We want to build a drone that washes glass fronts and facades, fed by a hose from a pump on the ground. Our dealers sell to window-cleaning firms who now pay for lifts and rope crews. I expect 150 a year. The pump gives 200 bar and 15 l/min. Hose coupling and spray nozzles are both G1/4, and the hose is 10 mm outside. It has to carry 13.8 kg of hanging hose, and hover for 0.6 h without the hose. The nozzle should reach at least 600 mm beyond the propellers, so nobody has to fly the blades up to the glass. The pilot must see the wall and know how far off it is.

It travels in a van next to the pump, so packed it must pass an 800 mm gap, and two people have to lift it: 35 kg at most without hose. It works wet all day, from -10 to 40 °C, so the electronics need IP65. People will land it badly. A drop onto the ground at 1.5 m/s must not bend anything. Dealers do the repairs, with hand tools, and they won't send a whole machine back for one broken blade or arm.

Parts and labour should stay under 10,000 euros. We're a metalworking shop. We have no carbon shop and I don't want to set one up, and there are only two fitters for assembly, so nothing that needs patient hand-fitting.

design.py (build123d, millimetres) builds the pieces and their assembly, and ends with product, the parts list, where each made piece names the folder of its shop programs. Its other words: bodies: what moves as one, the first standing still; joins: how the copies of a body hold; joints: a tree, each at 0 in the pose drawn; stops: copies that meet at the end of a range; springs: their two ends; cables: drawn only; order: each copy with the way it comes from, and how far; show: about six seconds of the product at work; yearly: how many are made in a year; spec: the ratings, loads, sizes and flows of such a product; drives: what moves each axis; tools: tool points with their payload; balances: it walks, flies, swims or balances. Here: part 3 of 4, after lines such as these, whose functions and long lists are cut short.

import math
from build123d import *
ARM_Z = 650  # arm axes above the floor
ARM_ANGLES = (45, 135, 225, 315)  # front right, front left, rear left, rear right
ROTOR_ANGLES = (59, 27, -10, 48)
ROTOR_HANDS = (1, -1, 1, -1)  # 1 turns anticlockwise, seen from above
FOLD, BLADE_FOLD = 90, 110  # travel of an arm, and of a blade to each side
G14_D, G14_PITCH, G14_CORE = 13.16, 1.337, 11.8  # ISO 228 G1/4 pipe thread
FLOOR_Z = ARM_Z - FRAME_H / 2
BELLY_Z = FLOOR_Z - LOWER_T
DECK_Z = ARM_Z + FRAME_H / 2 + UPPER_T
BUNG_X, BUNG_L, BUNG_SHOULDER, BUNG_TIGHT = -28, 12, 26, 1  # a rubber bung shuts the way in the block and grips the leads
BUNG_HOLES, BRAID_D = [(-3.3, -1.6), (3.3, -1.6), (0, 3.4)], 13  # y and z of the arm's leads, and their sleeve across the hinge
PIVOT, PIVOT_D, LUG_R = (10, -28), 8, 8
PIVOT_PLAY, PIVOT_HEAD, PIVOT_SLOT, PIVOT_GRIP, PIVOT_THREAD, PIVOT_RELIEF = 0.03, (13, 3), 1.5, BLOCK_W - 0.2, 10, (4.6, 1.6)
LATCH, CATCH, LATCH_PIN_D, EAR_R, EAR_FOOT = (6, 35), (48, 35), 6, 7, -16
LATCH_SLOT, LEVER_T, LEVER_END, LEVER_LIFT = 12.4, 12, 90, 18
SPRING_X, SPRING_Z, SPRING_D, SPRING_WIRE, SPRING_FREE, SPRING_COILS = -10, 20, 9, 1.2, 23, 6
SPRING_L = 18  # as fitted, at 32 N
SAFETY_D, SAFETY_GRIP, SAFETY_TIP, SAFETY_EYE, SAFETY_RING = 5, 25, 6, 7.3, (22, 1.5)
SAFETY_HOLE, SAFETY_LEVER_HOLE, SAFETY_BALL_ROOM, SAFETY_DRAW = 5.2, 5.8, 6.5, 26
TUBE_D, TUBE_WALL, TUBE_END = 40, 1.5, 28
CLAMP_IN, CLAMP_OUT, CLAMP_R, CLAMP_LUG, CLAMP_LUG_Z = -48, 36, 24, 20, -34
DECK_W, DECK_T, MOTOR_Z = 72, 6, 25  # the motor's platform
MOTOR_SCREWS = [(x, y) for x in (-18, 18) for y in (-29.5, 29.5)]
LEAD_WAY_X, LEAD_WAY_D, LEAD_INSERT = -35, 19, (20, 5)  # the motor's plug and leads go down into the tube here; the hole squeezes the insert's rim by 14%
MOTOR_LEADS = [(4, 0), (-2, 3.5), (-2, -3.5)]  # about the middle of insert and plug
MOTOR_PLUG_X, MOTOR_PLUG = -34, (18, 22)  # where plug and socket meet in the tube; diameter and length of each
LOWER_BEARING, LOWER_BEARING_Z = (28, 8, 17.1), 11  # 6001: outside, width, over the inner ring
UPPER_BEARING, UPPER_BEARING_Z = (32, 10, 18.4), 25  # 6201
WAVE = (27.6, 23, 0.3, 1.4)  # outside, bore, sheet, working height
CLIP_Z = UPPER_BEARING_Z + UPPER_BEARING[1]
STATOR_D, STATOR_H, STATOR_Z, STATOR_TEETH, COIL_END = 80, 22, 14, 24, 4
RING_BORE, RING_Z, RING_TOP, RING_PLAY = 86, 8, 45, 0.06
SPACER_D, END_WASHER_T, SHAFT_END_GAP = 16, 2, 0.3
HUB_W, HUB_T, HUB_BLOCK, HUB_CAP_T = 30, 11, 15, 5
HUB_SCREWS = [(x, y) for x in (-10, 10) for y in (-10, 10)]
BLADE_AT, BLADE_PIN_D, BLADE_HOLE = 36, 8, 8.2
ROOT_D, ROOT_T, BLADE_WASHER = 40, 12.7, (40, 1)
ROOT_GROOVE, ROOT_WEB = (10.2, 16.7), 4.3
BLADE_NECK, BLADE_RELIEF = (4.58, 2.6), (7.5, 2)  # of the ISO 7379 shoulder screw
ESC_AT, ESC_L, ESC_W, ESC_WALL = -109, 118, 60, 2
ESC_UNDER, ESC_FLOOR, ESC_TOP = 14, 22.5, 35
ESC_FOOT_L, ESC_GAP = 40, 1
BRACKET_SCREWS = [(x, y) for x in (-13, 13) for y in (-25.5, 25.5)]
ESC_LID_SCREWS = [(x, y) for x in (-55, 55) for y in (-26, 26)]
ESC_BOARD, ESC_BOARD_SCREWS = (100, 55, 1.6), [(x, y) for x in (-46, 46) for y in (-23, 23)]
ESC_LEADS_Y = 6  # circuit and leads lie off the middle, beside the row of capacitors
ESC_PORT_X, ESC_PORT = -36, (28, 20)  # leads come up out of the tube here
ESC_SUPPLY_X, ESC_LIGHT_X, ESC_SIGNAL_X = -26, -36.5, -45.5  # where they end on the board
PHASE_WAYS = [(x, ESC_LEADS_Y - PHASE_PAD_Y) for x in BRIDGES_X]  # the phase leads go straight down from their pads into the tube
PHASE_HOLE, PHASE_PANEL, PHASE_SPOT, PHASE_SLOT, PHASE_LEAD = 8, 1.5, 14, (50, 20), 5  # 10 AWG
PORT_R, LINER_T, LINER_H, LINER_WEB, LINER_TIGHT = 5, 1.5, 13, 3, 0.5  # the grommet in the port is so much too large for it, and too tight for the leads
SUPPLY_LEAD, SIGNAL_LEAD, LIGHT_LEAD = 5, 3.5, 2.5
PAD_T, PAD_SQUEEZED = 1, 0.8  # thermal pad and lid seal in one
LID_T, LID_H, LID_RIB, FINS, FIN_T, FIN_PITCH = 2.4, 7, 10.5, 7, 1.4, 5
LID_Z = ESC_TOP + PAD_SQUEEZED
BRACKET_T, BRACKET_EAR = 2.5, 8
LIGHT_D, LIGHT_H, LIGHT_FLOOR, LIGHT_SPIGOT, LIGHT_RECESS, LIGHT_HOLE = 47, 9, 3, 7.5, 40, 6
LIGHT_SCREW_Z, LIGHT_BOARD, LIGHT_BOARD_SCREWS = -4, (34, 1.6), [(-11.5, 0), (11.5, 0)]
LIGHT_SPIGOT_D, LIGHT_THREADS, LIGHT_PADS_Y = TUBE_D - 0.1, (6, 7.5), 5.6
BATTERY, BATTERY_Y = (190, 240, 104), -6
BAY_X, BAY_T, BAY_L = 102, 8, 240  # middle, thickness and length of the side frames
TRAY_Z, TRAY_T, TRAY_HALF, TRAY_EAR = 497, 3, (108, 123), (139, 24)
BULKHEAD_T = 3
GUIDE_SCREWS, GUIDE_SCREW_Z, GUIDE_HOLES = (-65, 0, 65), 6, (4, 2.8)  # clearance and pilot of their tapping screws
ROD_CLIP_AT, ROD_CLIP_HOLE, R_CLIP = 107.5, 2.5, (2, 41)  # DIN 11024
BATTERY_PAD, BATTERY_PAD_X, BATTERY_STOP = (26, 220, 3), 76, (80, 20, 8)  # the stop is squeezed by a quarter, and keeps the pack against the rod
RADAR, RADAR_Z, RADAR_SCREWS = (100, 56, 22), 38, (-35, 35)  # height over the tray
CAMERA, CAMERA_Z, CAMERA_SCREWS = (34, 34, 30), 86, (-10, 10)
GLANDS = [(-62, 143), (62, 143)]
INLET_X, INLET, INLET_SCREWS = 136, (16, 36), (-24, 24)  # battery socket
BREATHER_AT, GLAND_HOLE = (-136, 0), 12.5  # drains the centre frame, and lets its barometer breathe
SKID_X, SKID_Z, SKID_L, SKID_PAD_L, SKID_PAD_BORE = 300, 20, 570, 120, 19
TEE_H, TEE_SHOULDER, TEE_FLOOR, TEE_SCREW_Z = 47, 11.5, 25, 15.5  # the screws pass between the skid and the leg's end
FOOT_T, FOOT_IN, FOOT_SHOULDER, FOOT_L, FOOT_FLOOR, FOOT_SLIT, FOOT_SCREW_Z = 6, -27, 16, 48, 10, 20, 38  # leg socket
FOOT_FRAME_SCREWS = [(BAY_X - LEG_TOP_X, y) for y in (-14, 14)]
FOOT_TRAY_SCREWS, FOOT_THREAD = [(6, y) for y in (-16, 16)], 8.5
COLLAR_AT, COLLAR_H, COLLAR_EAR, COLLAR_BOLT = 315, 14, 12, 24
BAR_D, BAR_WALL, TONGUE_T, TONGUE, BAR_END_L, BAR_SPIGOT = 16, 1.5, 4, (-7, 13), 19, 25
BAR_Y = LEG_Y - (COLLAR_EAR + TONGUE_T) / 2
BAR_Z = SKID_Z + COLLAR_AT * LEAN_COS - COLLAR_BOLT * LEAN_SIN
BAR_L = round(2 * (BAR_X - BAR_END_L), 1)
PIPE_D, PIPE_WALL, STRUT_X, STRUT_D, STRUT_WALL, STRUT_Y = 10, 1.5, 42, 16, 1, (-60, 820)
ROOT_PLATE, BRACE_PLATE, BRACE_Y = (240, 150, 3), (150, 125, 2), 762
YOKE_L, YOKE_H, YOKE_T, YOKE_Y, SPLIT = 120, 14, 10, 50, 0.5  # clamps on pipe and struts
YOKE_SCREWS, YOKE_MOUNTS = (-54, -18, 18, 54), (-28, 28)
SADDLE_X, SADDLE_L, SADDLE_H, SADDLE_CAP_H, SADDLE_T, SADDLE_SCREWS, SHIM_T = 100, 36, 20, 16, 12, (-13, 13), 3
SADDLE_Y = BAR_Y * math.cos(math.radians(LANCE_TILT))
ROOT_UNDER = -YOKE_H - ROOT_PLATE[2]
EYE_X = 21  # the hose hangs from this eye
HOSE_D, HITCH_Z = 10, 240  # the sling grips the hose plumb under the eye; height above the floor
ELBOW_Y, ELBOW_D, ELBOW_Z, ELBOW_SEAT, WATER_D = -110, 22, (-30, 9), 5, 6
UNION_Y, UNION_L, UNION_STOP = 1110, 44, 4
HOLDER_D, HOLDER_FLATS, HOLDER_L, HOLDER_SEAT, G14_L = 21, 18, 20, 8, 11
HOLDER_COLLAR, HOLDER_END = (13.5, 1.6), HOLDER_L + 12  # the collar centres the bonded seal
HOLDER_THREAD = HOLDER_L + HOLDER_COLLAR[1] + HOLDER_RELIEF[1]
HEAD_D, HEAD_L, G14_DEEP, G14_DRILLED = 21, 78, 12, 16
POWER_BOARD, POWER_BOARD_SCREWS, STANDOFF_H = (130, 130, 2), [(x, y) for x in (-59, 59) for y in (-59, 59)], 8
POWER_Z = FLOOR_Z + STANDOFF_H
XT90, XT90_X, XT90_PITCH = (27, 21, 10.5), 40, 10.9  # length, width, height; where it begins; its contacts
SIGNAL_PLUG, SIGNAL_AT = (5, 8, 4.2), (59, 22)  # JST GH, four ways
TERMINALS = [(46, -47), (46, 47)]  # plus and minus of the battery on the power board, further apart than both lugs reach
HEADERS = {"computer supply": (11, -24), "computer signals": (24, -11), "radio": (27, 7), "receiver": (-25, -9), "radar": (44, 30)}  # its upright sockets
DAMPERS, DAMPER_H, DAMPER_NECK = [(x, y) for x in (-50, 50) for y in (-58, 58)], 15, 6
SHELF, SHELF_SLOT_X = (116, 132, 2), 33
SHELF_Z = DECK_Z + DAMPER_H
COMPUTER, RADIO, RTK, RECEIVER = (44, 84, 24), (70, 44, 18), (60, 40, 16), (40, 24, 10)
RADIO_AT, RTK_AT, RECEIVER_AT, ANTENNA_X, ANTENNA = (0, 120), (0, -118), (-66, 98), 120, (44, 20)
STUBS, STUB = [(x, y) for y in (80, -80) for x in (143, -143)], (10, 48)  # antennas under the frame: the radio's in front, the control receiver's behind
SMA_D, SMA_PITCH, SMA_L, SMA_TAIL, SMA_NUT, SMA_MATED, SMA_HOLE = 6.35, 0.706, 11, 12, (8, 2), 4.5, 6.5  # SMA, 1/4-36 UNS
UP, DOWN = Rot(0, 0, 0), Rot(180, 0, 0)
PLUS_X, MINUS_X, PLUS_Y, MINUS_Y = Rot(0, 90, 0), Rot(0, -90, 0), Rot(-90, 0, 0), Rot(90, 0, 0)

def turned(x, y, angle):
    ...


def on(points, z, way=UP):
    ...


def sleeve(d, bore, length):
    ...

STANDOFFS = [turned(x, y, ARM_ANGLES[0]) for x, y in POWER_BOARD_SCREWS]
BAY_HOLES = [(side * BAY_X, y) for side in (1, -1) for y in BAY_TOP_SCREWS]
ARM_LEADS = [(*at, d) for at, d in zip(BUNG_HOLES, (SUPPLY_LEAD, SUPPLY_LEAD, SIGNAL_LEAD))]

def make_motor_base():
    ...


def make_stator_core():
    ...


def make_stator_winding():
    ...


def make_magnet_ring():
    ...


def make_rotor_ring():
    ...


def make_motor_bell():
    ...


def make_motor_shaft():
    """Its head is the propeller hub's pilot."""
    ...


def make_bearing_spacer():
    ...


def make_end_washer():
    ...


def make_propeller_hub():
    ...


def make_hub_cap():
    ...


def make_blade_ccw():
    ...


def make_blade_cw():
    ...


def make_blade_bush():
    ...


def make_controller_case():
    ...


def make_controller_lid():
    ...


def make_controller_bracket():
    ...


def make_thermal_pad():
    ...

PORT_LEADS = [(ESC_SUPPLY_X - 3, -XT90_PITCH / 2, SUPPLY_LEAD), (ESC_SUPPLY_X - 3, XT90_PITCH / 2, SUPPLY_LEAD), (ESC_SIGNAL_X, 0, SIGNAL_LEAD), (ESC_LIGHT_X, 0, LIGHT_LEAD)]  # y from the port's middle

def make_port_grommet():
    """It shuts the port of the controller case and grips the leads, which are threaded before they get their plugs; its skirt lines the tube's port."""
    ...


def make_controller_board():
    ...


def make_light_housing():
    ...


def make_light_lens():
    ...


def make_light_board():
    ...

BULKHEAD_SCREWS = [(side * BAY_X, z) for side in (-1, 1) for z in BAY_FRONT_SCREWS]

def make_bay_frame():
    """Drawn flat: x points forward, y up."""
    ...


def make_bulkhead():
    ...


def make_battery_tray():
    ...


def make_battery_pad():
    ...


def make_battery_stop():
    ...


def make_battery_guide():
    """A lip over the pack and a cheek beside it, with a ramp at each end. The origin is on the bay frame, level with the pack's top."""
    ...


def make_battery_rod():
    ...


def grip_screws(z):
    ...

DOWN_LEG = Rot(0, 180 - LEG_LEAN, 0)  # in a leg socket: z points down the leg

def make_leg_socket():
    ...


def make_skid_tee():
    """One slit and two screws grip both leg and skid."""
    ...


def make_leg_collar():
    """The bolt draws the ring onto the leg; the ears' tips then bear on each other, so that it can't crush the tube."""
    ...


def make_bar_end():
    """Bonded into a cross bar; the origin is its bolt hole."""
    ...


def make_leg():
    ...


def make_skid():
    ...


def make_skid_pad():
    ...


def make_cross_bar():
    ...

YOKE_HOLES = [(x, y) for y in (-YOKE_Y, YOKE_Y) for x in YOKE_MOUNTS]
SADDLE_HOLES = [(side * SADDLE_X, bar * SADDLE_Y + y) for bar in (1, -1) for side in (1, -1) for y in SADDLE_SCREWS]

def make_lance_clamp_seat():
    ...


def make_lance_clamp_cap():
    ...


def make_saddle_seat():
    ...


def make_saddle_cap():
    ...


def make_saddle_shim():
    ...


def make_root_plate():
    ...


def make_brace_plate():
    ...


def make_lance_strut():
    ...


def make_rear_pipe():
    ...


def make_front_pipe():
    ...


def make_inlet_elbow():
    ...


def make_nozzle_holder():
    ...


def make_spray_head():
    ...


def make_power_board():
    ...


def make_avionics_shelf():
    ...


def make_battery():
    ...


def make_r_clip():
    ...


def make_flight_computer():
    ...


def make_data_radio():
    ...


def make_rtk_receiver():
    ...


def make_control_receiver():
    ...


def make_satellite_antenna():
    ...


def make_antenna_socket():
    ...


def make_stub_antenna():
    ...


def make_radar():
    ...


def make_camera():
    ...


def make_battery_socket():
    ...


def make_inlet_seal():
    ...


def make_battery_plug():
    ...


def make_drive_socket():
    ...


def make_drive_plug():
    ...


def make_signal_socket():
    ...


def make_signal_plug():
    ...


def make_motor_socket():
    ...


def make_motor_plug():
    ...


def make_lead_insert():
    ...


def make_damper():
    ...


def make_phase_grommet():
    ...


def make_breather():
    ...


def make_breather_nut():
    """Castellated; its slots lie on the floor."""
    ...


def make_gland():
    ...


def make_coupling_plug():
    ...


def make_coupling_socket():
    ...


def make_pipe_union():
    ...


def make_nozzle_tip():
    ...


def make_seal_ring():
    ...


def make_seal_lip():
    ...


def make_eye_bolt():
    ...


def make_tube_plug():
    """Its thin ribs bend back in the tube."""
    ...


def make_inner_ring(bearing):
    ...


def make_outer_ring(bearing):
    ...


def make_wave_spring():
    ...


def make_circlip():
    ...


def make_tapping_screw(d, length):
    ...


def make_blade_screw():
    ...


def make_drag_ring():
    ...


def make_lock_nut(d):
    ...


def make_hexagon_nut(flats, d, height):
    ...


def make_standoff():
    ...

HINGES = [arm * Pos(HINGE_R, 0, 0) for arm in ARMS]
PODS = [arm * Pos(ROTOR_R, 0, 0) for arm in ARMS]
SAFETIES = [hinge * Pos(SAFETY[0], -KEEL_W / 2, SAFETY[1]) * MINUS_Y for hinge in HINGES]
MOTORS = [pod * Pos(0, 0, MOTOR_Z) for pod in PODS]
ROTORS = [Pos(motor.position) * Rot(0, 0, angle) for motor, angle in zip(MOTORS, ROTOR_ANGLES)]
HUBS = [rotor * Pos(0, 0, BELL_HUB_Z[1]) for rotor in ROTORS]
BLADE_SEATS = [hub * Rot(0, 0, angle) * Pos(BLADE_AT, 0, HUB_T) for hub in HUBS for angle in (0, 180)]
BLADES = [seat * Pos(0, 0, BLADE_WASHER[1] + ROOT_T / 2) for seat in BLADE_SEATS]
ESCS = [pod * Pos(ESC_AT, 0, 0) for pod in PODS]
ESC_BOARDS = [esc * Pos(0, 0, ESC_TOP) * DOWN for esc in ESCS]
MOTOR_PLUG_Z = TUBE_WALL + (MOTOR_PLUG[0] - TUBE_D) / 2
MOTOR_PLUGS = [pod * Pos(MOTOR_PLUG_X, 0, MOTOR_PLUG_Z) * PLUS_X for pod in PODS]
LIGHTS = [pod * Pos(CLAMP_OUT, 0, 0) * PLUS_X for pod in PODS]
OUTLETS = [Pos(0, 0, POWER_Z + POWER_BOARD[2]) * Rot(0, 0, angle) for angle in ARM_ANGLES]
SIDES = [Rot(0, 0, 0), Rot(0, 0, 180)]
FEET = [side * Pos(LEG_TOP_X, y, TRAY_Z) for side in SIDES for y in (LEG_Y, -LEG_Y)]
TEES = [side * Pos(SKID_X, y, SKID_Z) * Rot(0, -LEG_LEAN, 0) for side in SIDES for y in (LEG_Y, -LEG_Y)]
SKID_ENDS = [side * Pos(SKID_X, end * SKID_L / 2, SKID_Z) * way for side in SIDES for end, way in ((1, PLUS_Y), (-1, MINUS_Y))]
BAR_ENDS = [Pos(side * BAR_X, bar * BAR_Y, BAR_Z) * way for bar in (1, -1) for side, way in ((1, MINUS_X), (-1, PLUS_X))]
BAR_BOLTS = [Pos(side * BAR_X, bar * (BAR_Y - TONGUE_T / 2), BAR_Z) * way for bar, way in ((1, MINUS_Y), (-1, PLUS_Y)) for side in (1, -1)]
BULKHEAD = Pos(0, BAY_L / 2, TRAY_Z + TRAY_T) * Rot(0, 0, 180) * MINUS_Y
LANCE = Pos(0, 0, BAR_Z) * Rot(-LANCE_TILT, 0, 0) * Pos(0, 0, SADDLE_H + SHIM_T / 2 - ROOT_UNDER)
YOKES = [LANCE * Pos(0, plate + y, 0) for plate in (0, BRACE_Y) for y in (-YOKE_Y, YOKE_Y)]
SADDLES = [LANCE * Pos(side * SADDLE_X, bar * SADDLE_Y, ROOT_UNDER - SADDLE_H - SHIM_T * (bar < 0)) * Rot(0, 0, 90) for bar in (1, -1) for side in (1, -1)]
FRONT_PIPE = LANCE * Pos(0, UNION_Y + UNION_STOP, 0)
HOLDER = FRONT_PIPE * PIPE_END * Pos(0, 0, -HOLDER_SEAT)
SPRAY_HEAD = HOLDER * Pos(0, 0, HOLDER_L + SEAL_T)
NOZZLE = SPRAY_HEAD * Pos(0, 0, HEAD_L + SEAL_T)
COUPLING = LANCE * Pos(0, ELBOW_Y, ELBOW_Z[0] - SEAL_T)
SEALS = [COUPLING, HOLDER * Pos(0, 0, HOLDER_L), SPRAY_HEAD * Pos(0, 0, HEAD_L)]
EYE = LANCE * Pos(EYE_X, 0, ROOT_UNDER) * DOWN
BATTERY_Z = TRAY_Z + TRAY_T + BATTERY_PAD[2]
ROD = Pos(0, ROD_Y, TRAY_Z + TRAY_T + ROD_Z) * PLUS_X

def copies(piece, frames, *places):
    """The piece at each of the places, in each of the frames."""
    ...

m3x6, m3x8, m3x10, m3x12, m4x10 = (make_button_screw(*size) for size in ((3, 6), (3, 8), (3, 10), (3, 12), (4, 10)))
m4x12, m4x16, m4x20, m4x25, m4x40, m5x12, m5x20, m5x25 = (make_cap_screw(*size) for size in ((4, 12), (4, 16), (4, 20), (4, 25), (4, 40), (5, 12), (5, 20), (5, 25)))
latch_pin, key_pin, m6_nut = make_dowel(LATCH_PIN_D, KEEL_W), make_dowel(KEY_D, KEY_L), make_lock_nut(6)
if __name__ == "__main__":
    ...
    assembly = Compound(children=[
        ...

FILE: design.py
        *copies(make_motor_base(), MOTORS),  # Motor base
        *copies(make_lead_insert(), MOTORS, Pos(LEAD_WAY_X, 0, 0)),  # Motor lead insert
        *copies(make_motor_plug(), MOTOR_PLUGS),  # Motor plug
        *copies(make_motor_socket(), MOTOR_PLUGS),  # Motor socket
        *copies(m4x12, MOTORS, *on(MOTOR_SCREWS, -DECK_T, DOWN)),  # Motor screw
        *copies(make_stator_core(), MOTORS, Pos(0, 0, STATOR_Z)),  # Stator
        *copies(make_stator_winding(), MOTORS, Pos(0, 0, STATOR_Z)),  # Stator winding
        *copies(make_wave_spring(), MOTORS, Pos(0, 0, LOWER_BEARING_Z - WAVE[3])),  # Preload spring
        *copies(make_outer_ring(LOWER_BEARING), MOTORS, Pos(0, 0, LOWER_BEARING_Z)),  # Lower bearing outer ring
        *copies(make_inner_ring(LOWER_BEARING), ROTORS, Pos(0, 0, LOWER_BEARING_Z)),  # Lower bearing inner ring
        *copies(make_outer_ring(UPPER_BEARING), MOTORS, Pos(0, 0, UPPER_BEARING_Z)),  # Upper bearing outer ring
        *copies(make_inner_ring(UPPER_BEARING), ROTORS, Pos(0, 0, UPPER_BEARING_Z)),  # Upper bearing inner ring
        *copies(make_circlip(), MOTORS, Pos(0, 0, CLIP_Z)),  # Bearing circlip
        *copies(make_bearing_spacer(), ROTORS, Pos(0, 0, LOWER_BEARING_Z + LOWER_BEARING[1])),  # Bearing spacer
        *copies(make_motor_shaft(), HUBS),  # Motor shaft
        *copies(make_end_washer(), ROTORS, Pos(0, 0, LOWER_BEARING_Z - END_WASHER_T)),  # End washer
        *copies(m5x12, ROTORS, Pos(0, 0, LOWER_BEARING_Z - END_WASHER_T) * DOWN),  # Shaft screw
        *copies(make_motor_bell(), ROTORS),  # Motor bell
        *copies(make_rotor_ring(), ROTORS, Pos(0, 0, RING_Z)),  # Rotor ring
        *copies(make_magnet_ring(), ROTORS, Pos(0, 0, STATOR_Z)),  # Rotor magnets
        *copies(make_propeller_hub(), HUBS),  # Propeller hub
        *copies(make_hub_cap(), HUBS, Pos(0, 0, HUB_T + HUB_BLOCK)),  # Hub cap
        *copies(m4x40, HUBS, *on(HUB_SCREWS, HUB_T + HUB_BLOCK + HUB_CAP_T)),  # Hub screw
        *copies(make_blade_ccw(), [blade for k, blade in enumerate(BLADES) if ROTOR_HANDS[k // 2] > 0]),  # Propeller blade CCW
        *copies(make_blade_cw(), [blade for k, blade in enumerate(BLADES) if ROTOR_HANDS[k // 2] < 0]),  # Propeller blade CW
        *copies(make_blade_bush(), BLADES, Pos(0, 0, -ROOT_T / 2)),  # Blade bush
        *copies(sleeve(BLADE_WASHER[0], BLADE_HOLE, BLADE_WASHER[1]), BLADE_SEATS, UP, Pos(0, 0, HUB_BLOCK - BLADE_WASHER[1])),  # Friction washer
        *copies(make_drag_ring(), BLADES, Pos(0, 0, (ROOT_WEB / 2 + HUB_BLOCK - 2 * BLADE_WASHER[1] - ROOT_T / 2) / 2)),  # Blade O-ring
        *copies(make_blade_screw(), BLADE_SEATS),  # Shoulder screw
        *copies(make_controller_case(), ESCS),  # Controller case
        *copies(make_phase_grommet(), ESCS, *on(PHASE_WAYS, ESC_FLOOR)),  # Phase grommet
        *copies(make_port_grommet(), ESCS, Pos(ESC_PORT_X, ESC_LEADS_Y, ESC_FLOOR)),  # Port grommet
        *copies(make_controller_bracket(), ESCS),  # Controller bracket
        *copies(m4x16, ESCS, *on(BRACKET_SCREWS, -ESC_GAP - BRACKET_EAR, DOWN)),  # Bracket screw
        *copies(make_controller_lid(), ESCS, Pos(0, 0, LID_Z)),  # Controller heat sink
        *copies(make_thermal_pad(), ESCS, Pos(0, 0, LID_Z - PAD_T)),  # Thermal pad
        *copies(make_controller_board(), ESC_BOARDS),  # Controller board
        *copies(m3x6, ESC_BOARDS, *on(ESC_BOARD_SCREWS, ESC_BOARD[2])),  # Controller board screw
        *copies(m3x12, ESCS, *on(ESC_LID_SCREWS, LID_Z + LID_H)),  # Heat sink screw
        *copies(make_light_housing(), LIGHTS),  # Light housing
        *copies(m3x10, LIGHTS, Pos(0, CLAMP_R, LIGHT_SCREW_Z) * PLUS_Y, Pos(0, -CLAMP_R, LIGHT_SCREW_Z) * MINUS_Y),  # Light housing screw
        *copies(sleeve(LIGHT_HOLE + 0.2, 2.6, LIGHT_SPIGOT + LIGHT_FLOOR), LIGHTS, Pos(0, 0, -LIGHT_SPIGOT)),  # Light grommet
        *copies(make_light_board(), LIGHTS, Pos(0, 0, LIGHT_FLOOR)),  # Light board
        *copies(m3x6, LIGHTS, *on(LIGHT_BOARD_SCREWS, LIGHT_FLOOR + LIGHT_BOARD[1])),  # Light board screw
        *copies(make_light_lens(), LIGHTS, Pos(0, 0, LIGHT_FLOOR)),  # Light lens
        *copies(make_bay_frame(), [Pos(side * BAY_X - BAY_T / 2, 0, TRAY_Z + TRAY_T) * Rot(0, 0, 90) * MINUS_Y for side in (1, -1)]),  # Bay frame
        *copies(m4x10, on(BAY_HOLES, FLOOR_Z)),  # Bay frame screw
        BULKHEAD * make_bulkhead(),  # Bulkhead-1
        *copies(m4x10, [BULKHEAD], *on(BULKHEAD_SCREWS, BULKHEAD_T)),  # Bulkhead screw
        BULKHEAD * Pos(0, RADAR_Z, BULKHEAD_T) * make_radar(),  # Radar-1
        *copies(m4x10, [BULKHEAD], *on([(x, RADAR_Z) for x in RADAR_SCREWS], 0, DOWN)),  # Radar screw
        BULKHEAD * Pos(0, CAMERA_Z, BULKHEAD_T) * make_camera(),  # Camera-1
        *copies(m3x8, [BULKHEAD], *on([(x, CAMERA_Z) for x in CAMERA_SCREWS], 0, DOWN)),  # Camera screw
        Pos(0, 0, TRAY_Z) * make_battery_tray(),  # Battery tray-1
        *copies(make_battery_pad(), on([(BATTERY_PAD_X, 0), (-BATTERY_PAD_X, 0)], TRAY_Z + TRAY_T)),  # Battery pad
        BULKHEAD * Pos(0, 19, -BATTERY_STOP[2]) * make_battery_stop(),  # Battery stop-1
        Pos(0, BATTERY_Y, BATTERY_Z) * make_battery(),  # Battery-1
        *copies(make_battery_guide(), SIDES, Pos(BAY_X - BAY_T / 2, 0, BATTERY_Z + BATTERY[2])),  # Battery guide
        *copies(make_tapping_screw(3.5, 16), SIDES, *[Pos(BAY_X + BAY_T / 2, y, BATTERY_Z + BATTERY[2] + GUIDE_SCREW_Z) * PLUS_X for y in GUIDE_SCREWS]),  # Guide screw
        ROD * make_battery_rod(),  # Battery rod-1
        *copies(make_r_clip(), [ROD], Pos(0, 0, ROD_CLIP_AT), Pos(0, 0, -ROD_CLIP_AT)),  # Rod clip
        Pos(INLET_X, 0, FLOOR_Z) * make_battery_socket(),  # Battery socket-1
        Pos(INLET_X, 0, FLOOR_Z) * make_inlet_seal(),  # Battery socket seal-1
        *copies(m3x8, on([(INLET_X, y) for y in INLET_SCREWS], BELLY_Z, DOWN)),  # Battery socket screw
        Pos(INLET_X, 0, FLOOR_Z - 10) * make_battery_plug(),  # Battery plug-1
        *copies(make_gland(), on(GLANDS, BELLY_Z, DOWN)),  # Cable gland
        Pos(*BREATHER_AT, BELLY_Z) * DOWN * make_breather(),  # Breather drain-1
        Pos(*BREATHER_AT, FLOOR_Z) * make_breather_nut(),  # Breather nut-1
        *copies(make_hexagon_nut(18, 12, 6), on(GLANDS, FLOOR_Z)),  # Gland nut
        *copies(make_leg_socket(), FEET),  # Leg socket
        *copies(m4x16, FEET, *on(FOOT_FRAME_SCREWS, -FOOT_T, DOWN)),  # Leg socket screw
        *copies(m4x10, FEET, *on(FOOT_TRAY_SCREWS, TRAY_T)),  # Tray screw
        *copies(m4x16, FEET, *[DOWN_LEG * place for place in grip_screws(FOOT_SCREW_Z)]),  # Leg clamp screw
        *copies(make_leg(), TEES, Pos(0, 0, TEE_FLOOR)),  # Leg
        *copies(make_leg_collar(), TEES, Pos(0, 0, COLLAR_AT)),  # Leg collar
        *copies(make_skid_tee(), TEES),  # Skid tee
        *copies(m4x16, TEES, *grip_screws(TEE_SCREW_Z)),  # Tee screw
        *copies(make_skid(), SIDES, Pos(SKID_X, -SKID_L / 2, SKID_Z) * PLUS_Y),  # Skid
        *copies(make_skid_pad(), SKID_ENDS, Pos(0, 0, -SKID_PAD_L)),  # Skid pad
        *copies(make_tube_plug(), SKID_ENDS),  # Skid plug
        *copies(make_cross_bar(), [Pos(-BAR_L / 2, bar * BAR_Y, BAR_Z) * PLUS_X for bar in (1, -1)]),  # Cross bar
        *copies(make_bar_end(), BAR_ENDS),  # Bar end
        *copies(m5x25, BAR_BOLTS),  # Collar bolt
        *copies(make_lock_nut(5), BAR_BOLTS, Pos(0, 0, -TONGUE_T - COLLAR_EAR) * DOWN),  # Collar nut
        LANCE * Pos(0, 0, ROOT_UNDER) * make_root_plate(),  # Lance root plate-1
        *copies(make_saddle_seat(), SADDLES, MINUS_Y),  # Saddle seat
        *copies(make_saddle_cap(), SADDLES, PLUS_Y),  # Saddle cap
        *copies(make_saddle_shim(), [LANCE], *on([(SADDLE_X, -SADDLE_Y), (-SADDLE_X, -SADDLE_Y)], ROOT_UNDER - SHIM_T)),  # Saddle shim
        *copies(m4x12, [LANCE], *on(SADDLE_HOLES[:4], -YOKE_H)),  # Front saddle screw
        *copies(m4x16, [LANCE], *on(SADDLE_HOLES[4:], -YOKE_H)),  # Rear saddle screw
        *copies(m4x25, SADDLES, *on([(x, 0) for x in SADDLE_SCREWS], -SADDLE_CAP_H, DOWN)),  # Saddle cap screw
        LANCE * Pos(0, BRACE_Y, -YOKE_H - BRACE_PLATE[2]) * make_brace_plate(),  # Lance brace plate-1
        *copies(make_lance_clamp_seat(), YOKES, PLUS_Y),  # Lance clamp seat
        *copies(make_lance_clamp_cap(), YOKES, MINUS_Y),  # Lance clamp cap
        *copies(m4x10, [LANCE * Pos(0, 0, ROOT_UNDER), LANCE * Pos(0, BRACE_Y, -YOKE_H - BRACE_PLATE[2])], *on(YOKE_HOLES, 0, DOWN)),  # Lance plate screw
        *copies(m4x25, YOKES, *on([(x, 0) for x in YOKE_SCREWS], YOKE_H)),  # Lance clamp screw
        *copies(make_lance_strut(), [LANCE], *on([(STRUT_X, STRUT_Y[0]), (-STRUT_X, STRUT_Y[0])], 0, PLUS_Y)),  # Lance strut
        LANCE * Pos(0, ELBOW_Y, 0) * make_inlet_elbow(),  # Inlet elbow-1
        LANCE * Pos(0, ELBOW_Y + ELBOW_SEAT, 0) * PLUS_Y * make_rear_pipe(),  # Rear lance pipe-1
        LANCE * Pos(0, UNION_Y, 0) * PLUS_Y * make_pipe_union(),  # Pipe union-1
        FRONT_PIPE * make_front_pipe(),  # Front lance pipe-1
        HOLDER * make_nozzle_holder(),  # Nozzle holder-1
        SPRAY_HEAD * make_spray_head(),  # Spray head-1
        NOZZLE * make_nozzle_tip(),  # Nozzle tip-1
        *copies(make_seal_ring(), SEALS),  # Bonded seal ring
        *copies(make_seal_lip(), SEALS),  # Bonded seal lip
        COUPLING * make_coupling_plug(),  # Coupling plug-1
        COUPLING * make_coupling_socket(),  # Coupling socket-1
        EYE * make_eye_bolt(),  # Hose eye-1
        EYE * Pos(0, 0, -ROOT_PLATE[2]) * DOWN * m6_nut,  # Hose eye nut-1
        *copies(make_standoff(), on(STANDOFFS, FLOOR_Z)),  # Standoff
        *copies(m3x6, on(STANDOFFS, BELLY_Z, DOWN)),  # Standoff screw
        Pos(0, 0, POWER_Z) * Rot(0, 0, ARM_ANGLES[0]) * make_power_board(),  # Power board-1
        *copies(m3x6, on(STANDOFFS, POWER_Z + POWER_BOARD[2])),  # Power board screw
        *copies(make_drive_socket(), OUTLETS, Pos(XT90_X, 0, XT90[2] / 2)),  # Drive socket
        *copies(make_drive_plug(), OUTLETS, Pos(XT90_X + XT90[0], 0, XT90[2] / 2)),  # Drive plug
        *copies(make_signal_socket(), OUTLETS, Pos(*SIGNAL_AT, SIGNAL_PLUG[2] / 2)),  # Signal socket
        *copies(make_signal_plug(), OUTLETS, Pos(SIGNAL_AT[0] + SIGNAL_PLUG[0], SIGNAL_AT[1], SIGNAL_PLUG[2] / 2)),  # Signal plug
        *copies(make_damper(), on(DAMPERS, DECK_Z)),  # Damper
        Pos(0, 0, SHELF_Z) * make_avionics_shelf(),  # Avionics shelf-1

        Pos(0, 0, SHELF_Z + SHELF[2]) * make_flight_computer(),  # Flight computer-1
        Pos(*RADIO_AT, DECK_Z) * make_data_radio(),  # Data radio-1
        Pos(*RTK_AT, DECK_Z) * make_rtk_receiver(),  # RTK receiver-1
        Pos(*RECEIVER_AT, DECK_Z) * make_control_receiver(),  # Control receiver-1
        *copies(make_satellite_antenna(), on([(ANTENNA_X, 0), (-ANTENNA_X, 0)], DECK_Z)),  # Satellite antenna
        *copies(make_antenna_socket(), on(STUBS, FLOOR_Z)),  # Antenna socket
        *copies(make_hexagon_nut(SMA_NUT[0], SMA_D, SMA_NUT[1]), on(STUBS, BELLY_Z, DOWN)),  # Antenna nut
        *copies(make_stub_antenna(), on(STUBS, FLOOR_Z - SMA_L + SMA_MATED, DOWN)),  # Stub antenna
    ])


# ---- The product ----
def made(name, material, finish, **more):
    return {name: {"folder": name.lower().replace(" ", "_"), "material": material, "finish": finish, **more}}


def bought(name, what, material, finish, grams, **more):
    return {name: {"bought": what, "material": material, "finish": finish, "grams": grams, **more}}


def standard(what, *names):
    return {name: {"bought": what, "material": "stainless steel A2", "finish": "stainless steel"} for name in names}


def thread(male, d, pitch, start, end):
    return {"male": male, "d": d, "pitch": pitch, "from": list(start), "to": list(end)}


def of(name, *numbers):
    return [f"{name}-{n}" for n in numbers]


def share(name, k, each=1):
    """The copies of a piece that belong to the k-th of several like assemblies, counted from 0."""
    return of(name, *range(k * each + 1, (k + 1) * each + 1))


def every(name, count):
    return share(name, 0, count)


def point(frame, x=0, y=0, z=0):
    return [round(v, 3) for v in (frame * Pos(x, y, z)).position]


def way(frame, x=0, y=0, z=0):
    return [round(v, 6) for v in ((frame * Pos(x, y, z)).position - frame.position).normalized()]


def put(names, frame=None, x=0, y=0, z=0):
    """A step of the assembly: the copies come from (x, y, z) away, in that frame."""
    names = [names] if isinstance(names, str) else names
    return {"put": names, "from": way(frame, x, y, z), "travel": math.hypot(x, y, z)} if frame is not None else {"put": names}


def group(name, *steps):
    return {"group": name, "steps": list(steps)}


def cable(d, colour, *stations):
    """Each station: body, frame, point and direction in that frame."""
    return {"d": d, "finish": f"{colour} rubber", "through": [[body, point(frame, *at), way(frame, *along)] for body, frame, at, along in stations]}


def slack(arm, hinge, turn):
    """Stations of three loose turns in the tube: they hold 114 mm, of which the fold takes 50."""
    radius, lead = 13.5, 75
    return [(arm, hinge, (90 + lead * k / 4, *turned(radius, 0, turn + 90 * k)), (lead / math.tau, *turned(0, radius, turn + 90 * k))) for k in range(13)]


AL, AL_HARD, AL_PROFILE, BLACK = "aluminium 6061-T6", "aluminium 7075-T6", "aluminium 6063-T6", "black anodised aluminium"
MOTOR_KIT = "frameless brushless outrunner motor 8022, wound stator of 24 slots and ring of 28 magnets, 110 KV, 51.8 V, 4.5 N m, sensorless"
COUPLER = "high-pressure quick coupling G1/4, 350 bar"
SEAL = "bonded seal G 1/4, 13.74 x 20.57 x 2.03, nitrile, 400 bar, stainless"
ANTI_SPARK = "latching anti-spark battery connector, two poles, 250 A, IP67"
PHASE_PLUG = "keyed in-line motor connector, three poles, 80 A, 120 A peak, IP67"
DETENT_PIN = "detent pin 5 x 25 with ring, stainless, 12 kN double shear"

pieces = {}
for name in ("Lower plate", "Upper plate", "Side wall", "Hinge block", "Arm socket", "Arm tube", "Motor clamp", "Motor base", "Motor bell", "Light housing", "Bay frame", "Bulkhead",
             "Battery tray", "Battery rod", "Leg socket", "Leg collar", "Skid tee", "Cross bar", "Bar end", "Lance root plate", "Saddle seat", "Saddle cap", "Saddle shim",
             "Lance brace plate", "Lance clamp seat", "Lance clamp cap", "Lance strut", "Avionics shelf"):
    pieces |= made(name, AL, BLACK)
for name in ("Latch lever", "Propeller hub", "Hub cap", "Leg", "Skid"):
    pieces |= made(name, AL_HARD, BLACK)
for name in ("Controller case", "Controller bracket", "Controller heat sink"):
    pieces |= made(name, AL_PROFILE, BLACK)
for name in ("Hinge seal", "Battery pad", "Battery stop", "Skid pad"):
    pieces |= made(name, "foam", "black foam")
for name in ("Bearing spacer", "End washer"):
    pieces |= made(name, "stainless steel 303", "stainless steel")
for name in ("Rear lance pipe", "Front lance pipe"):
    pieces |= made(name, "stainless steel 316", "stainless steel")
for name in ("Controller board", "Light board", "Power board"):
    pieces |= made(name, "FR4", "green")  # varnished against damp after their test
for name in ("Propeller blade CCW", "Propeller blade CW"):
    pieces |= made(name, "PA6-GF30", "black plastic")
for name in ("Spacer post", "Canopy post"):
    pieces |= made(name, AL, "red anodised aluminium")
pieces |= made("Canopy", "ASA", "#8a9096 plastic")
pieces |= made("Light lens", "PC", "clear")  # bedded in neutral silicone, which is cut to change the board
pieces |= made("Thermal pad", "silicone", "grey rubber")  # a soft, ceramic-filled grade of 3 W/m K
for name in ("Port grommet", "Way bung"):
    pieces |= made(name, "rubber EPDM", "black rubber")
pieces |= made("Battery guide", "PA12", "black plastic")
pieces |= made("Blade bush", "phosphor bronze", "bronze")
pieces |= made("Latch spring", "stainless steel 304", "stainless steel")
for name in ("Motor shaft", "Pivot pin"):
    pieces |= made(name, "stainless steel 420", "bright steel")
pieces |= made("Rotor ring", "mild steel S235", "black paint")
pieces |= made("Nozzle holder", "stainless steel 316", "stainless steel", threads=[thread(True, G14_D, G14_PITCH, (0, 0, HOLDER_THREAD), (0, 0, HOLDER_END))])
pieces |= made("Inlet elbow", "stainless steel 316", "stainless steel", threads=[thread(False, G14_D, G14_PITCH, (0, 0, ELBOW_Z[0]), (0, 0, ELBOW_Z[0] + G14_DEEP))])
pieces |= made("Spray head", "stainless steel 316", "blackened steel", threads=[thread(False, G14_D, G14_PITCH, (0, 0, z), (0, 0, z + G14_DEEP)) for z in (0, HEAD_L - G14_DEEP)])
pieces["Pivot pin"]["threads"] = [thread(True, 6, 1, (0, 0, -PIVOT_GRIP - PIVOT_RELIEF[1]), (0, 0, -PIVOT_GRIP - PIVOT_THREAD))]

pieces |= standard("ISO7380 M3x6 with thread lock", "Controller board screw", "Standoff screw", "Power board screw")
pieces |= standard("ISO7380 M3x6 with nylon locking patch", "Light board screw")  # liquid thread lock would crack the lens
pieces |= standard("ISO7380 M3x8 with thread lock", "Camera screw", "Battery socket screw")
pieces |= standard("ISO7380 M3x10 with thread lock", "Light housing screw")
pieces |= standard("ISO7380 M3x12 with thread lock", "Heat sink screw")
pieces |= standard("ISO7380 M4x10 with thread lock", "Lower plate screw", "Upper plate screw", "Canopy post screw", "Bay frame screw", "Bulkhead screw", "Radar screw", "Tray screw",
                   "Lance plate screw")
pieces |= standard("ISO7380 M4x10 with nylon locking patch", "Canopy screw")  # liquid thread lock would crack the canopy
pieces |= standard("ISO4762 M4x12 with thread lock", "Motor screw", "Front saddle screw")
pieces |= standard("ISO4762 M4x16 with thread lock", "Leg socket screw", "Rear saddle screw")
pieces |= standard("ISO4762 M4x16 with thread lock", "Bracket screw")  # tightened to 1 N m
pieces |= standard("ISO4762 M4x16 with thread lock", "Leg clamp screw", "Tee screw")  # tightened to 2 N m
pieces |= standard("ISO4762 M4x20 with thread lock", "Socket screw")
pieces |= standard("ISO4762 M4x25 with thread lock", "Lance clamp screw", "Saddle cap screw")  # tightened to 1.3 N m
pieces |= standard("ISO4762 M4x40 with thread lock", "Hub screw")
pieces |= standard("ISO4762 M5x12 with thread lock", "Shaft screw")
pieces |= standard("ISO4762 M5x20 with thread lock", "Motor clamp screw")  # tightened to 1.3 N m
pieces |= standard("ISO4762 M5x25", "Collar bolt")  # tightened to 3 N m
pieces |= standard("ISO7040 M5", "Collar nut")
pieces |= standard("ISO7040 M6", "Pivot nut", "Hose eye nut")
pieces |= standard("ISO2338 6x24", "Latch pin", "Catch pin")
pieces |= standard("ISO2338 4x6", "Socket key pin", "Clamp key pin")
pieces |= standard("ISO2338 4x10", "Block dowel")
pieces |= standard("TAPPING 3.5x16", "Guide screw")
pieces |= standard("ISO4035 M12x1.5", "Gland nut")
pieces |= {"Canopy washer": {"bought": "NYLON M4"}, "Cable gland": {"bought": "GLAND M12"}, "Blade O-ring": {"bought": "ORING 21.6x5.3", "material": "rubber EPDM"}}
pieces |= {f"{which} bearing {ring} ring": {"bought": f"BEARING {size}"} for which, size in (("Lower", 6001), ("Upper", 6201)) for ring in ("inner", "outer")}  # sealed on both sides, 2RS
pieces |= bought("Pivot bush", "flanged composite bush 8 x 10 x 9.5, flange 15", "mild steel strip with sintered bronze and PTFE lining", "tin-plated steel", 2.75)
pieces |= bought("Preload spring", "wave spring washer for bearing 6001, 27.6 x 23 x 0.3, 40 N", "stainless spring steel 301", "stainless steel", 0.43, flexible=True)
pieces |= bought("Bearing circlip", "bore circlip DIN 472 32 x 1.2, groove 33.7 x 1.3, stainless", "stainless spring steel 301", "stainless steel", 2.2, flexible=True)
pieces |= bought("Stator", MOTOR_KIT, "electrical steel", "dark grey paint", 330)
pieces |= bought("Stator winding", MOTOR_KIT, "copper", "copper", 210)
pieces |= bought("Rotor magnets", MOTOR_KIT, "neodymium", "nickel", 92)
pieces |= bought("Friction washer", "ptfe washer 8.2 x 40 x 1", "PTFE", "white plastic", 2.6)
pieces |= bought("Shoulder screw", "shoulder screw 8 x 20, M6, ISO 7379, 12.9, zinc flake, thread lock", "alloy steel 12.9", "zinc steel", 15, threads=[thread(True, 6, 1, (0, 0, -BLADE_NECK[1]), (0, 0, -HUB_T))])
pieces |= bought("Battery", "lithium battery pack 14S, 51.8 V, 46 Ah, 138 A lasting, 230 A for 10 s, with protection board and thermistor", "aluminium", "#9aa0a6 paint", 8380)
pieces |= bought("Rod clip", "R-clip 2 mm, for 8 to 10 mm pin, DIN11024, stainless A2", "stainless spring steel 301", "stainless steel", 2.39)
pieces |= bought("Safety pin", DETENT_PIN, "stainless steel 304", "stainless steel", 6.2)
pieces |= bought("Safety pin ring", DETENT_PIN, "stainless steel 304", "stainless steel", 0.89)
pieces |= bought("Battery socket", ANTI_SPARK + ", panel socket", "PA6", "black plastic", 32, threads=[thread(False, 3, 0.5, (0, y, 0), (0, y, 6)) for y in INLET_SCREWS])
pieces |= bought("Battery plug", ANTI_SPARK + ", cable plug", "PA6", "black plastic", 30)
pieces |= bought("Battery socket seal", "flange gasket of the panel socket, 21 x 41 x 1.5", "rubber EPDM", "black rubber", 0.5)
pieces |= bought("Motor socket", PHASE_PLUG + ", cable socket", "PA6", "black plastic", 14)
pieces |= bought("Motor plug", PHASE_PLUG + ", cable plug", "PA6", "black plastic", 16)
pieces |= bought("Motor lead insert", "slit sealing insert of an M25 gland, 20 x 5, three holes of 5", "rubber EPDM", "black rubber", 1.5)
pieces |= bought("Breather drain", "breather drain plug M12 x 1.5 with drain holes in its thread, IP66", "PA6", "black plastic", 3, threads=[thread(True, 12, 1.5, (0, 0, 0), (0, 0, -10))])
pieces |= bought("Breather nut", "castellated lock nut M12 x 1.5 for a breather drain", "PA6", "black plastic", 1, threads=[thread(False, 12, 1.5, (0, 0, 0), (0, 0, 7))])
pieces |= bought("Drive socket", "XT90PW-M board connector, 90 A", "PA6", "yellow plastic", 9)
pieces |= bought("Drive plug", "XT90-F cable connector, 90 A", "PA6", "yellow plastic", 8)
pieces |= bought("Signal socket", "JST GH board connector, 4 ways", "PA6", "white plastic", 0.2)
pieces |= bought("Signal plug", "JST GH cable connector, 4 ways", "PA6", "white plastic", 0.2)
pieces |= bought("Radar", "77 GHz distance radar sensor, 12 V 3 W, CAN, IP67", "PBT", "black plastic", 120, threads=[thread(False, 4, 0.7, (x, 0, 0), (x, 0, 9)) for x in RADAR_SCREWS])
pieces |= bought("Camera", "pilot's camera, 12 V 2 W, IP67", "aluminium", "black paint", 55, threads=[thread(False, 3, 0.5, (x, 0, 0), (x, 0, 7)) for x in CAMERA_SCREWS])
pieces |= bought("Flight computer", "flight controller with IMU and barometer, 5 V 3 W", "aluminium", "orange paint", 90)
pieces |= bought("Data radio", "video and telemetry radio, 12 V 6 W", "aluminium", "dark grey paint", 95)
pieces |= bought("RTK receiver", "RTK satellite receiver with two-antenna heading and compass, 5 V 1.5 W", "aluminium", "dark grey paint", 50)
pieces |= bought("Control receiver", "remote control receiver 2.4 GHz, 5 V 0.5 W", "ABS", "black plastic", 12)
pieces |= bought("Satellite antenna", "active multi-band GNSS antenna 44 x 20", "ASA", "white plastic", 35)
pieces |= bought("Stub antenna", "stub antenna 2.4 and 5.8 GHz, 10 x 48, SMA, IP67", "TPU", "black plastic", 7, threads=[thread(False, SMA_D, SMA_PITCH, (0, 0, 0), (0, 0, SMA_MATED + 1.5))])
pieces |= bought("Antenna socket", "SMA bulkhead socket with flange seal, for RG316 cable, IP67", "brass", "brass", 5, threads=[thread(True, SMA_D, SMA_PITCH, (0, 0, 0), (0, 0, -SMA_L))])
pieces |= bought("Antenna nut", "SMA panel nut 1/4-36, 8 across flats", "brass", "brass", 0.4, threads=[thread(False, SMA_D, SMA_PITCH, (0, 0, 0), (0, 0, SMA_NUT[1]))])
pieces |= bought("Phase grommet", "rubber grommet for an 8 mm hole, 8 x 4.5, 1.5 mm panel", "rubber EPDM", "black rubber", 0.5)  # stretched on its lead
pieces |= bought("Wall gasket", "self-adhesive closed-cell foam tape 12 x 10, 250 long", "foam", "black foam", 3)
pieces |= bought("Corner seal", "self-adhesive closed-cell foam tape 6 x 12, 80 long", "foam", "black foam", 0.6)
pieces |= bought("Light grommet", "rubber cable sleeve 6.2 x 2.6 x 10.5", "rubber EPDM", "black rubber", 0.3)
pieces |= bought("Damper", "silicone damper ball 14 x 15 for 6 mm holes", "silicone", "blue rubber", 2, flexible=True)
pieces |= bought("Standoff", "hexagon standoff M3 x 8, female-female, 5.5 across flats, brass", "brass", "brass", 1.41, threads=[thread(False, 3, 0.5, (0, 0, z), (0, 0, STANDOFF_H / 2)) for z in (0, STANDOFF_H)])
pieces |= bought("Skid plug", "tube end plug or cap, plug for tube dia. 20 x 1-2", "polyethylene", "black plastic", 1.5, flexible=True)
pieces |= bought("Hose eye", "eye bolt M6, 75 kg, stainless A2", "stainless steel A2", "stainless steel", 45, threads=[thread(True, 6, 1, (0, 0, -13), (0, 0, 0))])
pieces |= bought("Pipe union", "twin-ferrule compression union for 10 mm tube, 330 bar", "stainless steel 316", "dark steel", 48)
pieces |= bought("Nozzle tip", "flat fan nozzle G1/4, 25 degrees, orifice 1.35, 275 bar", "stainless steel 316", "dark steel", 30, threads=[thread(True, G14_D, G14_PITCH, (0, 0, 0), (0, 0, -G14_L))])
pieces |= bought("Coupling plug", COUPLER, "stainless steel 316", "stainless steel", 42, threads=[thread(True, G14_D, G14_PITCH, (0, 0, 0), (0, 0, G14_L))])
pieces |= bought("Coupling socket", COUPLER, "stainless steel 316", "stainless steel", 105)
pieces |= bought("Bonded seal ring", SEAL, "stainless steel 316", "stainless steel", 2)
pieces |= bought("Bonded seal lip", SEAL, "rubber NBR", "black rubber", 0.15)

ARM_PIECES = {"Arm socket": 1, "Hinge seal": 1, "Pivot bush": 2, "Catch pin": 1, "Socket key pin": 1, "Socket screw": 2, "Arm tube": 1, "Motor clamp": 1, "Clamp key pin": 1, "Motor clamp screw": 3,
              "Motor base": 1, "Motor screw": 4, "Stator": 1, "Stator winding": 1, "Preload spring": 1, "Lower bearing outer ring": 1, "Upper bearing outer ring": 1, "Bearing circlip": 1,
              "Controller case": 1, "Controller bracket": 1, "Bracket screw": 4, "Controller heat sink": 1, "Thermal pad": 1, "Controller board": 1, "Controller board screw": 4,
              "Heat sink screw": 4, "Light housing": 1, "Light housing screw": 2, "Light board": 1, "Light board screw": 2, "Light lens": 1, "Phase grommet": 3, "Port grommet": 1, "Light grommet": 1,
              "Motor lead insert": 1, "Motor plug": 1, "Motor socket": 1}
ROTOR_PIECES = {"Lower bearing inner ring": 1, "Upper bearing inner ring": 1, "Bearing spacer": 1, "Motor shaft": 1, "End washer": 1, "Shaft screw": 1, "Motor bell": 1, "Rotor ring": 1,
                "Rotor magnets": 1, "Propeller hub": 1, "Hub cap": 1, "Hub screw": 4, "Friction washer": 4, "Shoulder screw": 2}
bodies, joins, joints, stops, springs, drives, cables = {"frame": ["Lower plate-1"]}, [], [], [], [], [], []
arm_steps, propeller_steps, unpinned, stowed, spinning = [], [], {}, {}, {}

for k, (hinge, pod, motor, hub, esc, light, outlet, hand) in enumerate(zip(HINGES, PODS, MOTORS, HUBS, ESCS, LIGHTS, OUTLETS, ROTOR_HANDS)):
    n = k + 1
    arm, rotor, latch, fold, safety = f"arm {n}", f"rotor {n}", f"latch {n}", f"fold {n}", f"safety pin {n}"
    one = lambda name: f"{name}-{n}"
    blades = share("Propeller blade CCW" if hand > 0 else "Propeller blade CW", k // 2, 2)
    washers, rings, eyes, bushes = share("Friction washer", k, 4), share("Blade O-ring", k, 2), share("Blade bush", k, 2), share("Pivot bush", k, 2)
    bodies[arm] = [copy for name, each in ARM_PIECES.items() for copy in share(name, k, each)]
    bodies[rotor] = [copy for name, each in ROTOR_PIECES.items() for copy in share(name, k, each)]
    bodies[latch] = [one("Latch lever")]
    bodies[safety] = [one("Safety pin"), one("Safety pin ring")]
    bodies |= {f"blade {n}{side}": [blade, ring, eye] for side, blade, ring, eye in zip("ab", blades, rings, eyes)}

    joins += [[one(a), one(b), how] for a, b, how in (
        ("Latch pin", "Hinge block", "press"), ("Catch pin", "Arm socket", "press"), ("Socket key pin", "Arm socket", "press"), ("Clamp key pin", "Motor clamp", "press"),  # with retaining compound
        ("Arm tube", "Arm socket", "clamp"), ("Arm tube", "Motor clamp", "clamp"), ("Arm tube", "Controller case", "clamp"), ("Arm tube", "Controller bracket", "clamp"),
        ("Upper bearing outer ring", "Motor base", "press"),  # a close fit with retaining compound, between shoulder and circlip
        ("Stator", "Motor base", "glue"), ("Motor shaft", "Motor bell", "press"), ("Motor bell", "Rotor ring", "glue"),
        ("Rotor magnets", "Rotor ring", "glue"), ("Light lens", "Light housing", "glue"), ("Wall gasket", "Side wall", "glue"),
        ("Light grommet", "Light housing", "press"), ("Port grommet", "Controller case", "press"), ("Hinge seal", "Arm socket", "glue"),
        ("Way bung", "Hinge block", "press"), ("Motor lead insert", "Motor clamp", "press"),
        ("Motor plug", "Motor socket", "press"), ("Motor socket", "Arm tube", "rests"),  # the pair latches, and lies in the tube between its six stiff leads
        ("Drive plug", "Drive socket", "press"), ("Signal plug", "Signal socket", "press"),  # sprung contacts hold the one, a latch the other; both unplug
        ("Leg", "Leg socket", "clamp"), ("Leg", "Skid tee", "clamp"), ("Leg", "Leg collar", "clamp"))]
    joins += [[bush, one("Arm socket"), "press"] for bush in bushes]
    joins += [[dowel, one("Hinge block"), "press"] for dowel in share("Block dowel", k, 2)]
    joins += [[blade, eye, "overmould"] for blade, eye in zip(blades, eyes)]
    joins += [[one("Corner seal"), "Upper plate-1", "glue"], [one("Drive socket"), "Power board-1", "solder"], [one("Signal socket"), "Power board-1", "solder"]]
    joins += [[one("Skid tee"), f"Skid-{k // 2 + 1}", "clamp"], [one("Skid pad"), f"Skid-{k // 2 + 1}", "press"], [one("Skid plug"), f"Skid-{k // 2 + 1}", "press"]]
    joins += [[one(name), f"Cross bar-{k // 2 + 1}", how] for name, how in (("Bar end", "glue"), ("Saddle seat", "clamp"), ("Saddle cap", "clamp"))]
    joins += [[one(half), tube, "clamp"] for half in ("Lance clamp seat", "Lance clamp cap") for tube in ("Lance strut-1", "Lance strut-2", "Rear lance pipe-1")]  # screws at 1.3 N m

    across = (ARM_ANGLES[k] - ROTOR_ANGLES[k]) % 180 - 90  # turns the hub square to the arm
    inward = 1 if math.cos(math.radians(ROTOR_ANGLES[k] + across + 90 - ARM_ANGLES[k])) < 0 else -1
    stow = {rotor: hand * across, f"blade {n}a": 80 * inward, f"blade {n}b": -80 * inward, latch: LEVER_LIFT}
    stowed |= stow
    unpinned[safety] = SAFETY_DRAW
    spinning[rotor] = 2160
    joints += [
        {"name": safety, "type": "slide", "on": arm, "moves": safety, "at": point(SAFETIES[k]), "axis": way(hinge, y=-1), "range": [0, SAFETY_GRIP + SAFETY_TIP + 1], "comes_out": True},
        {"name": latch, "type": "hinge", "on": "frame", "moves": latch, "at": point(hinge, LATCH[0], 0, LATCH[1]), "axis": way(hinge, y=-1), "range": [0, LEVER_LIFT], "after": {safety: SAFETY_DRAW}},
        {"name": fold, "type": "hinge", "on": "frame", "moves": arm, "at": point(hinge, PIVOT[0], 0, PIVOT[1]), "axis": way(hinge, y=1), "range": [0, FOLD], "after": {safety: SAFETY_DRAW, **stow},
         "holds_by": [one("Latch lever"), one("Catch pin")]},
        {"name": rotor, "type": "hinge", "on": arm, "moves": rotor, "at": point(motor, z=UPPER_BEARING_Z), "axis": [0, 0, hand]}]
    joints += [{"name": f"blade {n}{side}", "type": "hinge", "on": rotor, "moves": f"blade {n}{side}", "at": point(BLADES[2 * k + i]), "axis": [0, 0, 1], "range": [-BLADE_FOLD, BLADE_FOLD],
                "holds_by": [washers[2 * i + 1], rings[i]]} for i, side in enumerate("ab")]
    stops += [{"joint": fold, "at": end, "between": [one("Arm socket"), one("Hinge block")]} for end in (0, FOLD)]
    stops += [{"joint": safety, "at": 0, "between": [one("Safety pin"), one("Arm socket")]}]
    stops += [{"joint": latch, "at": 0, "between": [one("Latch lever"), one("Catch pin")]}, {"joint": latch, "at": LEVER_LIFT, "between": [one("Latch lever"), one("Hinge block")]}]
    springs += [{"copy": one("Latch spring"), "from": ["frame", point(hinge, SPRING_X, 0, SPRING_Z)], "to": [latch, point(hinge, SPRING_X, 0, SPRING_Z + SPRING_L)]}]
    drives += [{"joint": rotor, "by": [one("Stator"), one("Rotor magnets")], "rated": 4.5, "peak": 10, "speed": 3800 * 6, "brake": False}]

    arm_steps += [
        group(f"bell {n}", put(one("Motor bell")), put(one("Motor shaft"), motor, z=50), put(one("Rotor ring"), motor, z=-45), put(one("Rotor magnets"), motor, z=-40)),  # then balanced in two planes
        group(f"motor {n}", put(one("Motor base")), put(one("Preload spring"), motor, z=40), put([one("Lower bearing outer ring"), one("Lower bearing inner ring")], motor, z=40),
              put(one("Bearing spacer"), motor, z=30), put([one("Upper bearing outer ring"), one("Upper bearing inner ring")], motor, z=25), put(one("Bearing circlip"), motor, z=10),
              put([one("Stator"), one("Stator winding")], motor, z=40), put(f"@bell {n}", motor, z=50), put(one("End washer"), motor, z=-20), put(one("Shaft screw"), motor, z=-30)),
        group(f"case {n}", put(one("Controller case")), put(one("Port grommet"), esc, z=30), put(share("Phase grommet", k, 3), esc, z=20)),
        group(f"controller {n}", put(one("Controller heat sink")), put(one("Thermal pad"), esc, z=-10), put(one("Controller board"), esc, z=-15), put(share("Controller board screw", k, 4), esc, z=-25),
              put(f"@case {n}", esc, z=-30), put(share("Heat sink screw", k, 4), esc, z=20)),  # wired face up on the bench; the case slides down the straight leads, which then get their plugs
        group(f"phase plug {n}", put(one("Motor socket")), put(one("Motor plug"), pod, x=15)),  # mated above the tube's slot, which the motor's leads reach
        group(f"light {n}", put(one("Light housing")), put(one("Light grommet"), light, z=-15), put(one("Light board"), light, z=15), put(share("Light board screw", k, 2), light, z=20)),
        group(f"clamp {n}", put(one("Motor clamp")), put(one("Clamp key pin"), pod, z=15)),
        group(arm, put(one("Arm socket")), put(bushes[0], hinge, y=30), put(bushes[1], hinge, y=-30), put(one("Catch pin"), hinge, y=40), put(one("Socket key pin"), hinge, z=30), put(one("Hinge seal"), hinge, x=-10),
              put(one("Arm tube"), hinge, x=70), put(share("Socket screw", k, 2), hinge, y=40), put(f"@clamp {n}", pod, x=75), put(share("Motor clamp screw", k, 3), pod, y=50),
              put(one("Motor lead insert"), motor, z=15), put(f"@motor {n}", motor, z=20), put(share("Motor screw", k, 4), motor, z=-65),
              {"put": [f"@phase plug {n}"], "path": [[0, 0, -MOTOR_PLUG_Z], [*turned(ESC_AT + PHASE_WAYS[1][0] - MOTOR_PLUG_X, PHASE_WAYS[1][1], ARM_ANGLES[k]), 0], [0, 0, TUBE_D]]},
              put(f"@controller {n}", esc, z=30), put(one("Controller bracket"), esc, z=-30), put(share("Bracket screw", k, 4), esc, z=-40),
              put(f"@light {n}", pod, x=15), put(share("Light housing screw", k, 2)[0], pod, y=25), put(share("Light housing screw", k, 2)[1], pod, y=-25), put(one("Light lens"), light, z=15)),
        put(one("Way bung"), hinge, x=50), put(f"@{arm}", hinge, x=40), put(one("Pivot pin"), hinge, y=70), put(one("Pivot nut"), hinge, y=-20),
        put(one("Latch spring"), hinge, z=30), put(one("Latch lever"), hinge, z=25), put(one("Latch pin"), hinge, y=40), put(bodies[safety], hinge, y=-40)]
    propeller_steps += [
        *[group(f"blade {n}{side}", put(eye), put(blade, hub, z=20)) for side, blade, eye in zip("ab", blades, eyes)],  # moulded on; a pair matched by moment
        put(one("Propeller hub"), hub, z=15), put(washers[0::2], hub, z=20), *[put(f"@blade {n}{side}", hub, z=25) for side in "ab"], put(rings, hub, z=10), put(washers[1::2], hub, z=10),
        put(one("Hub cap"), hub, z=10), put(share("Hub screw", k, 4), hub, z=45), put(share("Shoulder screw", k, 2), hub, z=40)]

    board_face, port, out, back, rising, falling = ESC_TOP - ESC_BOARD[2], ESC_FLOOR - LINER_H, (1, 0, 0), (-1, 0, 0), (0, 0, 1), (0, 0, -1)
    starts = [[("frame", outlet, (XT90_X + XT90[0] + 18, y, XT90[2] / 2), out), ("frame", hinge, (-104, 2 * y, 10), out)] for _, y, _ in PORT_LEADS[:2]]
    starts += [[("frame", outlet, (SIGNAL_AT[0] + SIGNAL_PLUG[0] + 4, SIGNAL_AT[1], SIGNAL_PLUG[2] / 2), out), ("frame", hinge, (-112, 22, 2), out)]]
    for start, (v, w, d), (x, y, _), colour, turn in zip(starts, ARM_LEADS, PORT_LEADS, ("red", "black", "grey"), (210, 330, 90)):  # two of 10 AWG, and the signal cable
        cables.append(cable(d, colour, *start, *[("frame", hinge, (u, v, w), out) for u in (-56, BUNG_X, BUNG_X + BUNG_L, -4)], (arm, hinge, (8, v, w), out), (arm, hinge, (50, v, w), out),
                            *slack(arm, hinge, turn), (arm, esc, (x - 4 * d, y + 2, port - 4 * d), out), (arm, esc, (x, ESC_LEADS_Y + y, port), rising), (arm, esc, (x, ESC_LEADS_Y + y, board_face), rising)))
    braid = cable(BRAID_D, "black", *[(body, hinge, (u, 0, 0), out) for body, u in (("frame", BUNG_X + BUNG_L), ("frame", -4), (arm, 8), (arm, 50))])
    cables.append(braid | {"finish": "black fabric"})  # a braided sleeve guards the three across the hinge, and feeds them back into the tube as the arm rises
    cables.append(cable(LIGHT_LEAD, "black", (arm, esc, (ESC_LIGHT_X, ESC_LEADS_Y, board_face), falling), (arm, esc, (ESC_LIGHT_X, ESC_LEADS_Y, port), falling), (arm, esc, (ESC_LIGHT_X + 15, ESC_LEADS_Y, 0), out),
                        (arm, esc, (0, -12, 3), out), (arm, pod, (10, -12, 2), out), (arm, light, (0, 0, -LIGHT_SPIGOT), rising), (arm, light, (0, 0, LIGHT_FLOOR + 3), rising),
                        (arm, light, (0, LIGHT_PADS_Y + 2, LIGHT_FLOOR + LIGHT_BOARD[1] + 4), falling)))
    for (x, y), (u, v) in zip(reversed(PHASE_WAYS), MOTOR_LEADS):  # from the bridge to the socket, and from the winding round a loop to the plug
        cables.append(cable(PHASE_LEAD, "black", (arm, esc, (x, y, board_face), falling), (arm, esc, (x, y, 10), falling), (arm, pod, (MOTOR_PLUG_X - MOTOR_PLUG[1], v, MOTOR_PLUG_Z + u), out)))
        cables.append(cable(PHASE_LEAD, "black", (arm, motor, (LEAD_WAY_X + u, v, STATOR_Z - COIL_END), falling), (arm, motor, (LEAD_WAY_X + u, v, -LEAD_INSERT[1]), falling),
                            (arm, pod, (-20, 1.5 * v, 4), out), (arm, pod, (2, 1.5 * v, 13), out), (arm, pod, (15, 1.5 * v, 0), falling), (arm, pod, (2, 1.5 * v, -13), back),
                            (arm, pod, (MOTOR_PLUG_X + MOTOR_PLUG[1], v, MOTOR_PLUG_Z + u), back)))


def wiring(d, colour, *stations):
    return cable(d, colour, *[("frame", UP, at, along) for at, along in stations])


def half_turn(start, end, rise):
    """Middle and end of a half circle of hose that hangs (-1) or arches (1) from the height of the hitch."""
    across = Vector(end) - Vector(start)
    middle = Vector(*start, HITCH_Z + rise * across.length / 2) + across / 2
    return [("frame", UP, middle, across), ("frame", UP, (*end, HITCH_Z), (0, 0, -rise))]


BOARD_TOP, PORT_Z, SIDE = POWER_Z + POWER_BOARD[2], SHELF_Z + SHELF[2] + 10, COMPUTER[0] / 2
COAX_Z = ARM_Z + 19  # the antennas' cables run under the upper plate to the hatch
HEADER = {name: (*turned(*at, ARM_ANGLES[0]), BOARD_TOP) for name, at in HEADERS.items()}
HITCH = (EYE_X, -HOSE_D / 2)
OVER_PLUG = [((96, 22, ARM_Z), (-1, 0.5, 0.4)), ((52, 48, ARM_Z + 6), (-1, 0.55, 0))]  # the minus lead bridges the first arm's plug
for side, colour, terminal, detour in zip((-1, 1), ("red", "black"), TERMINALS, ([], OVER_PLUG)):
    x, y = turned(*terminal, ARM_ANGLES[0])
    z = 562 + 5 * side
    cables.append(wiring(8, "black", ((72, BATTERY_Y - BATTERY[1] / 2, z), (0, -1, 0)), ((110, -160, z - 10), (1, 0, -0.2)), ((150 + 4 * side, -120, z - 20), (0, 1, -0.1)),
                         ((INLET_X, 9 * side - 40, z - 16 - 10 * side), (0, 1, 0)), ((INLET_X, 9 * side, FLOOR_Z - 34), (0, 0, 1))))
    cables.append(wiring(8, colour, ((INLET_X - INLET[0] / 2, 9 * side, FLOOR_Z + 11), (-1, 0, 0)), *detour,
                         ((x + 2, y, BOARD_TOP + 6), (-1, 0, -0.3))))  # ends in a sleeved ring lug under an M5 screw and a rubber boot
cables += [
    wiring(3, "red", (HEADER["computer supply"], (0, 0, 1)), ((SHELF_SLOT_X, -8, SHELF_Z), (0, 0, 1)), ((SIDE, -8, PORT_Z + 2), (-1, 0, 0))),
    wiring(3, "grey", (HEADER["computer signals"], (0, 0, 1)), ((SHELF_SLOT_X, 8, SHELF_Z), (0, 0, 1)), ((SIDE, 8, PORT_Z + 2), (-1, 0, 0))),
    wiring(3, "grey", ((0, COMPUTER[1] / 2, PORT_Z), (0, 1, 0)), ((0, RADIO_AT[1] - RADIO[1] / 2, DECK_Z + 10), (0, 1, -0.3))),
    wiring(3, "grey", ((0, -COMPUTER[1] / 2, PORT_Z), (0, -1, 0)), ((0, RTK_AT[1] + RTK[1] / 2, DECK_Z + 10), (0, -1, -0.3))),
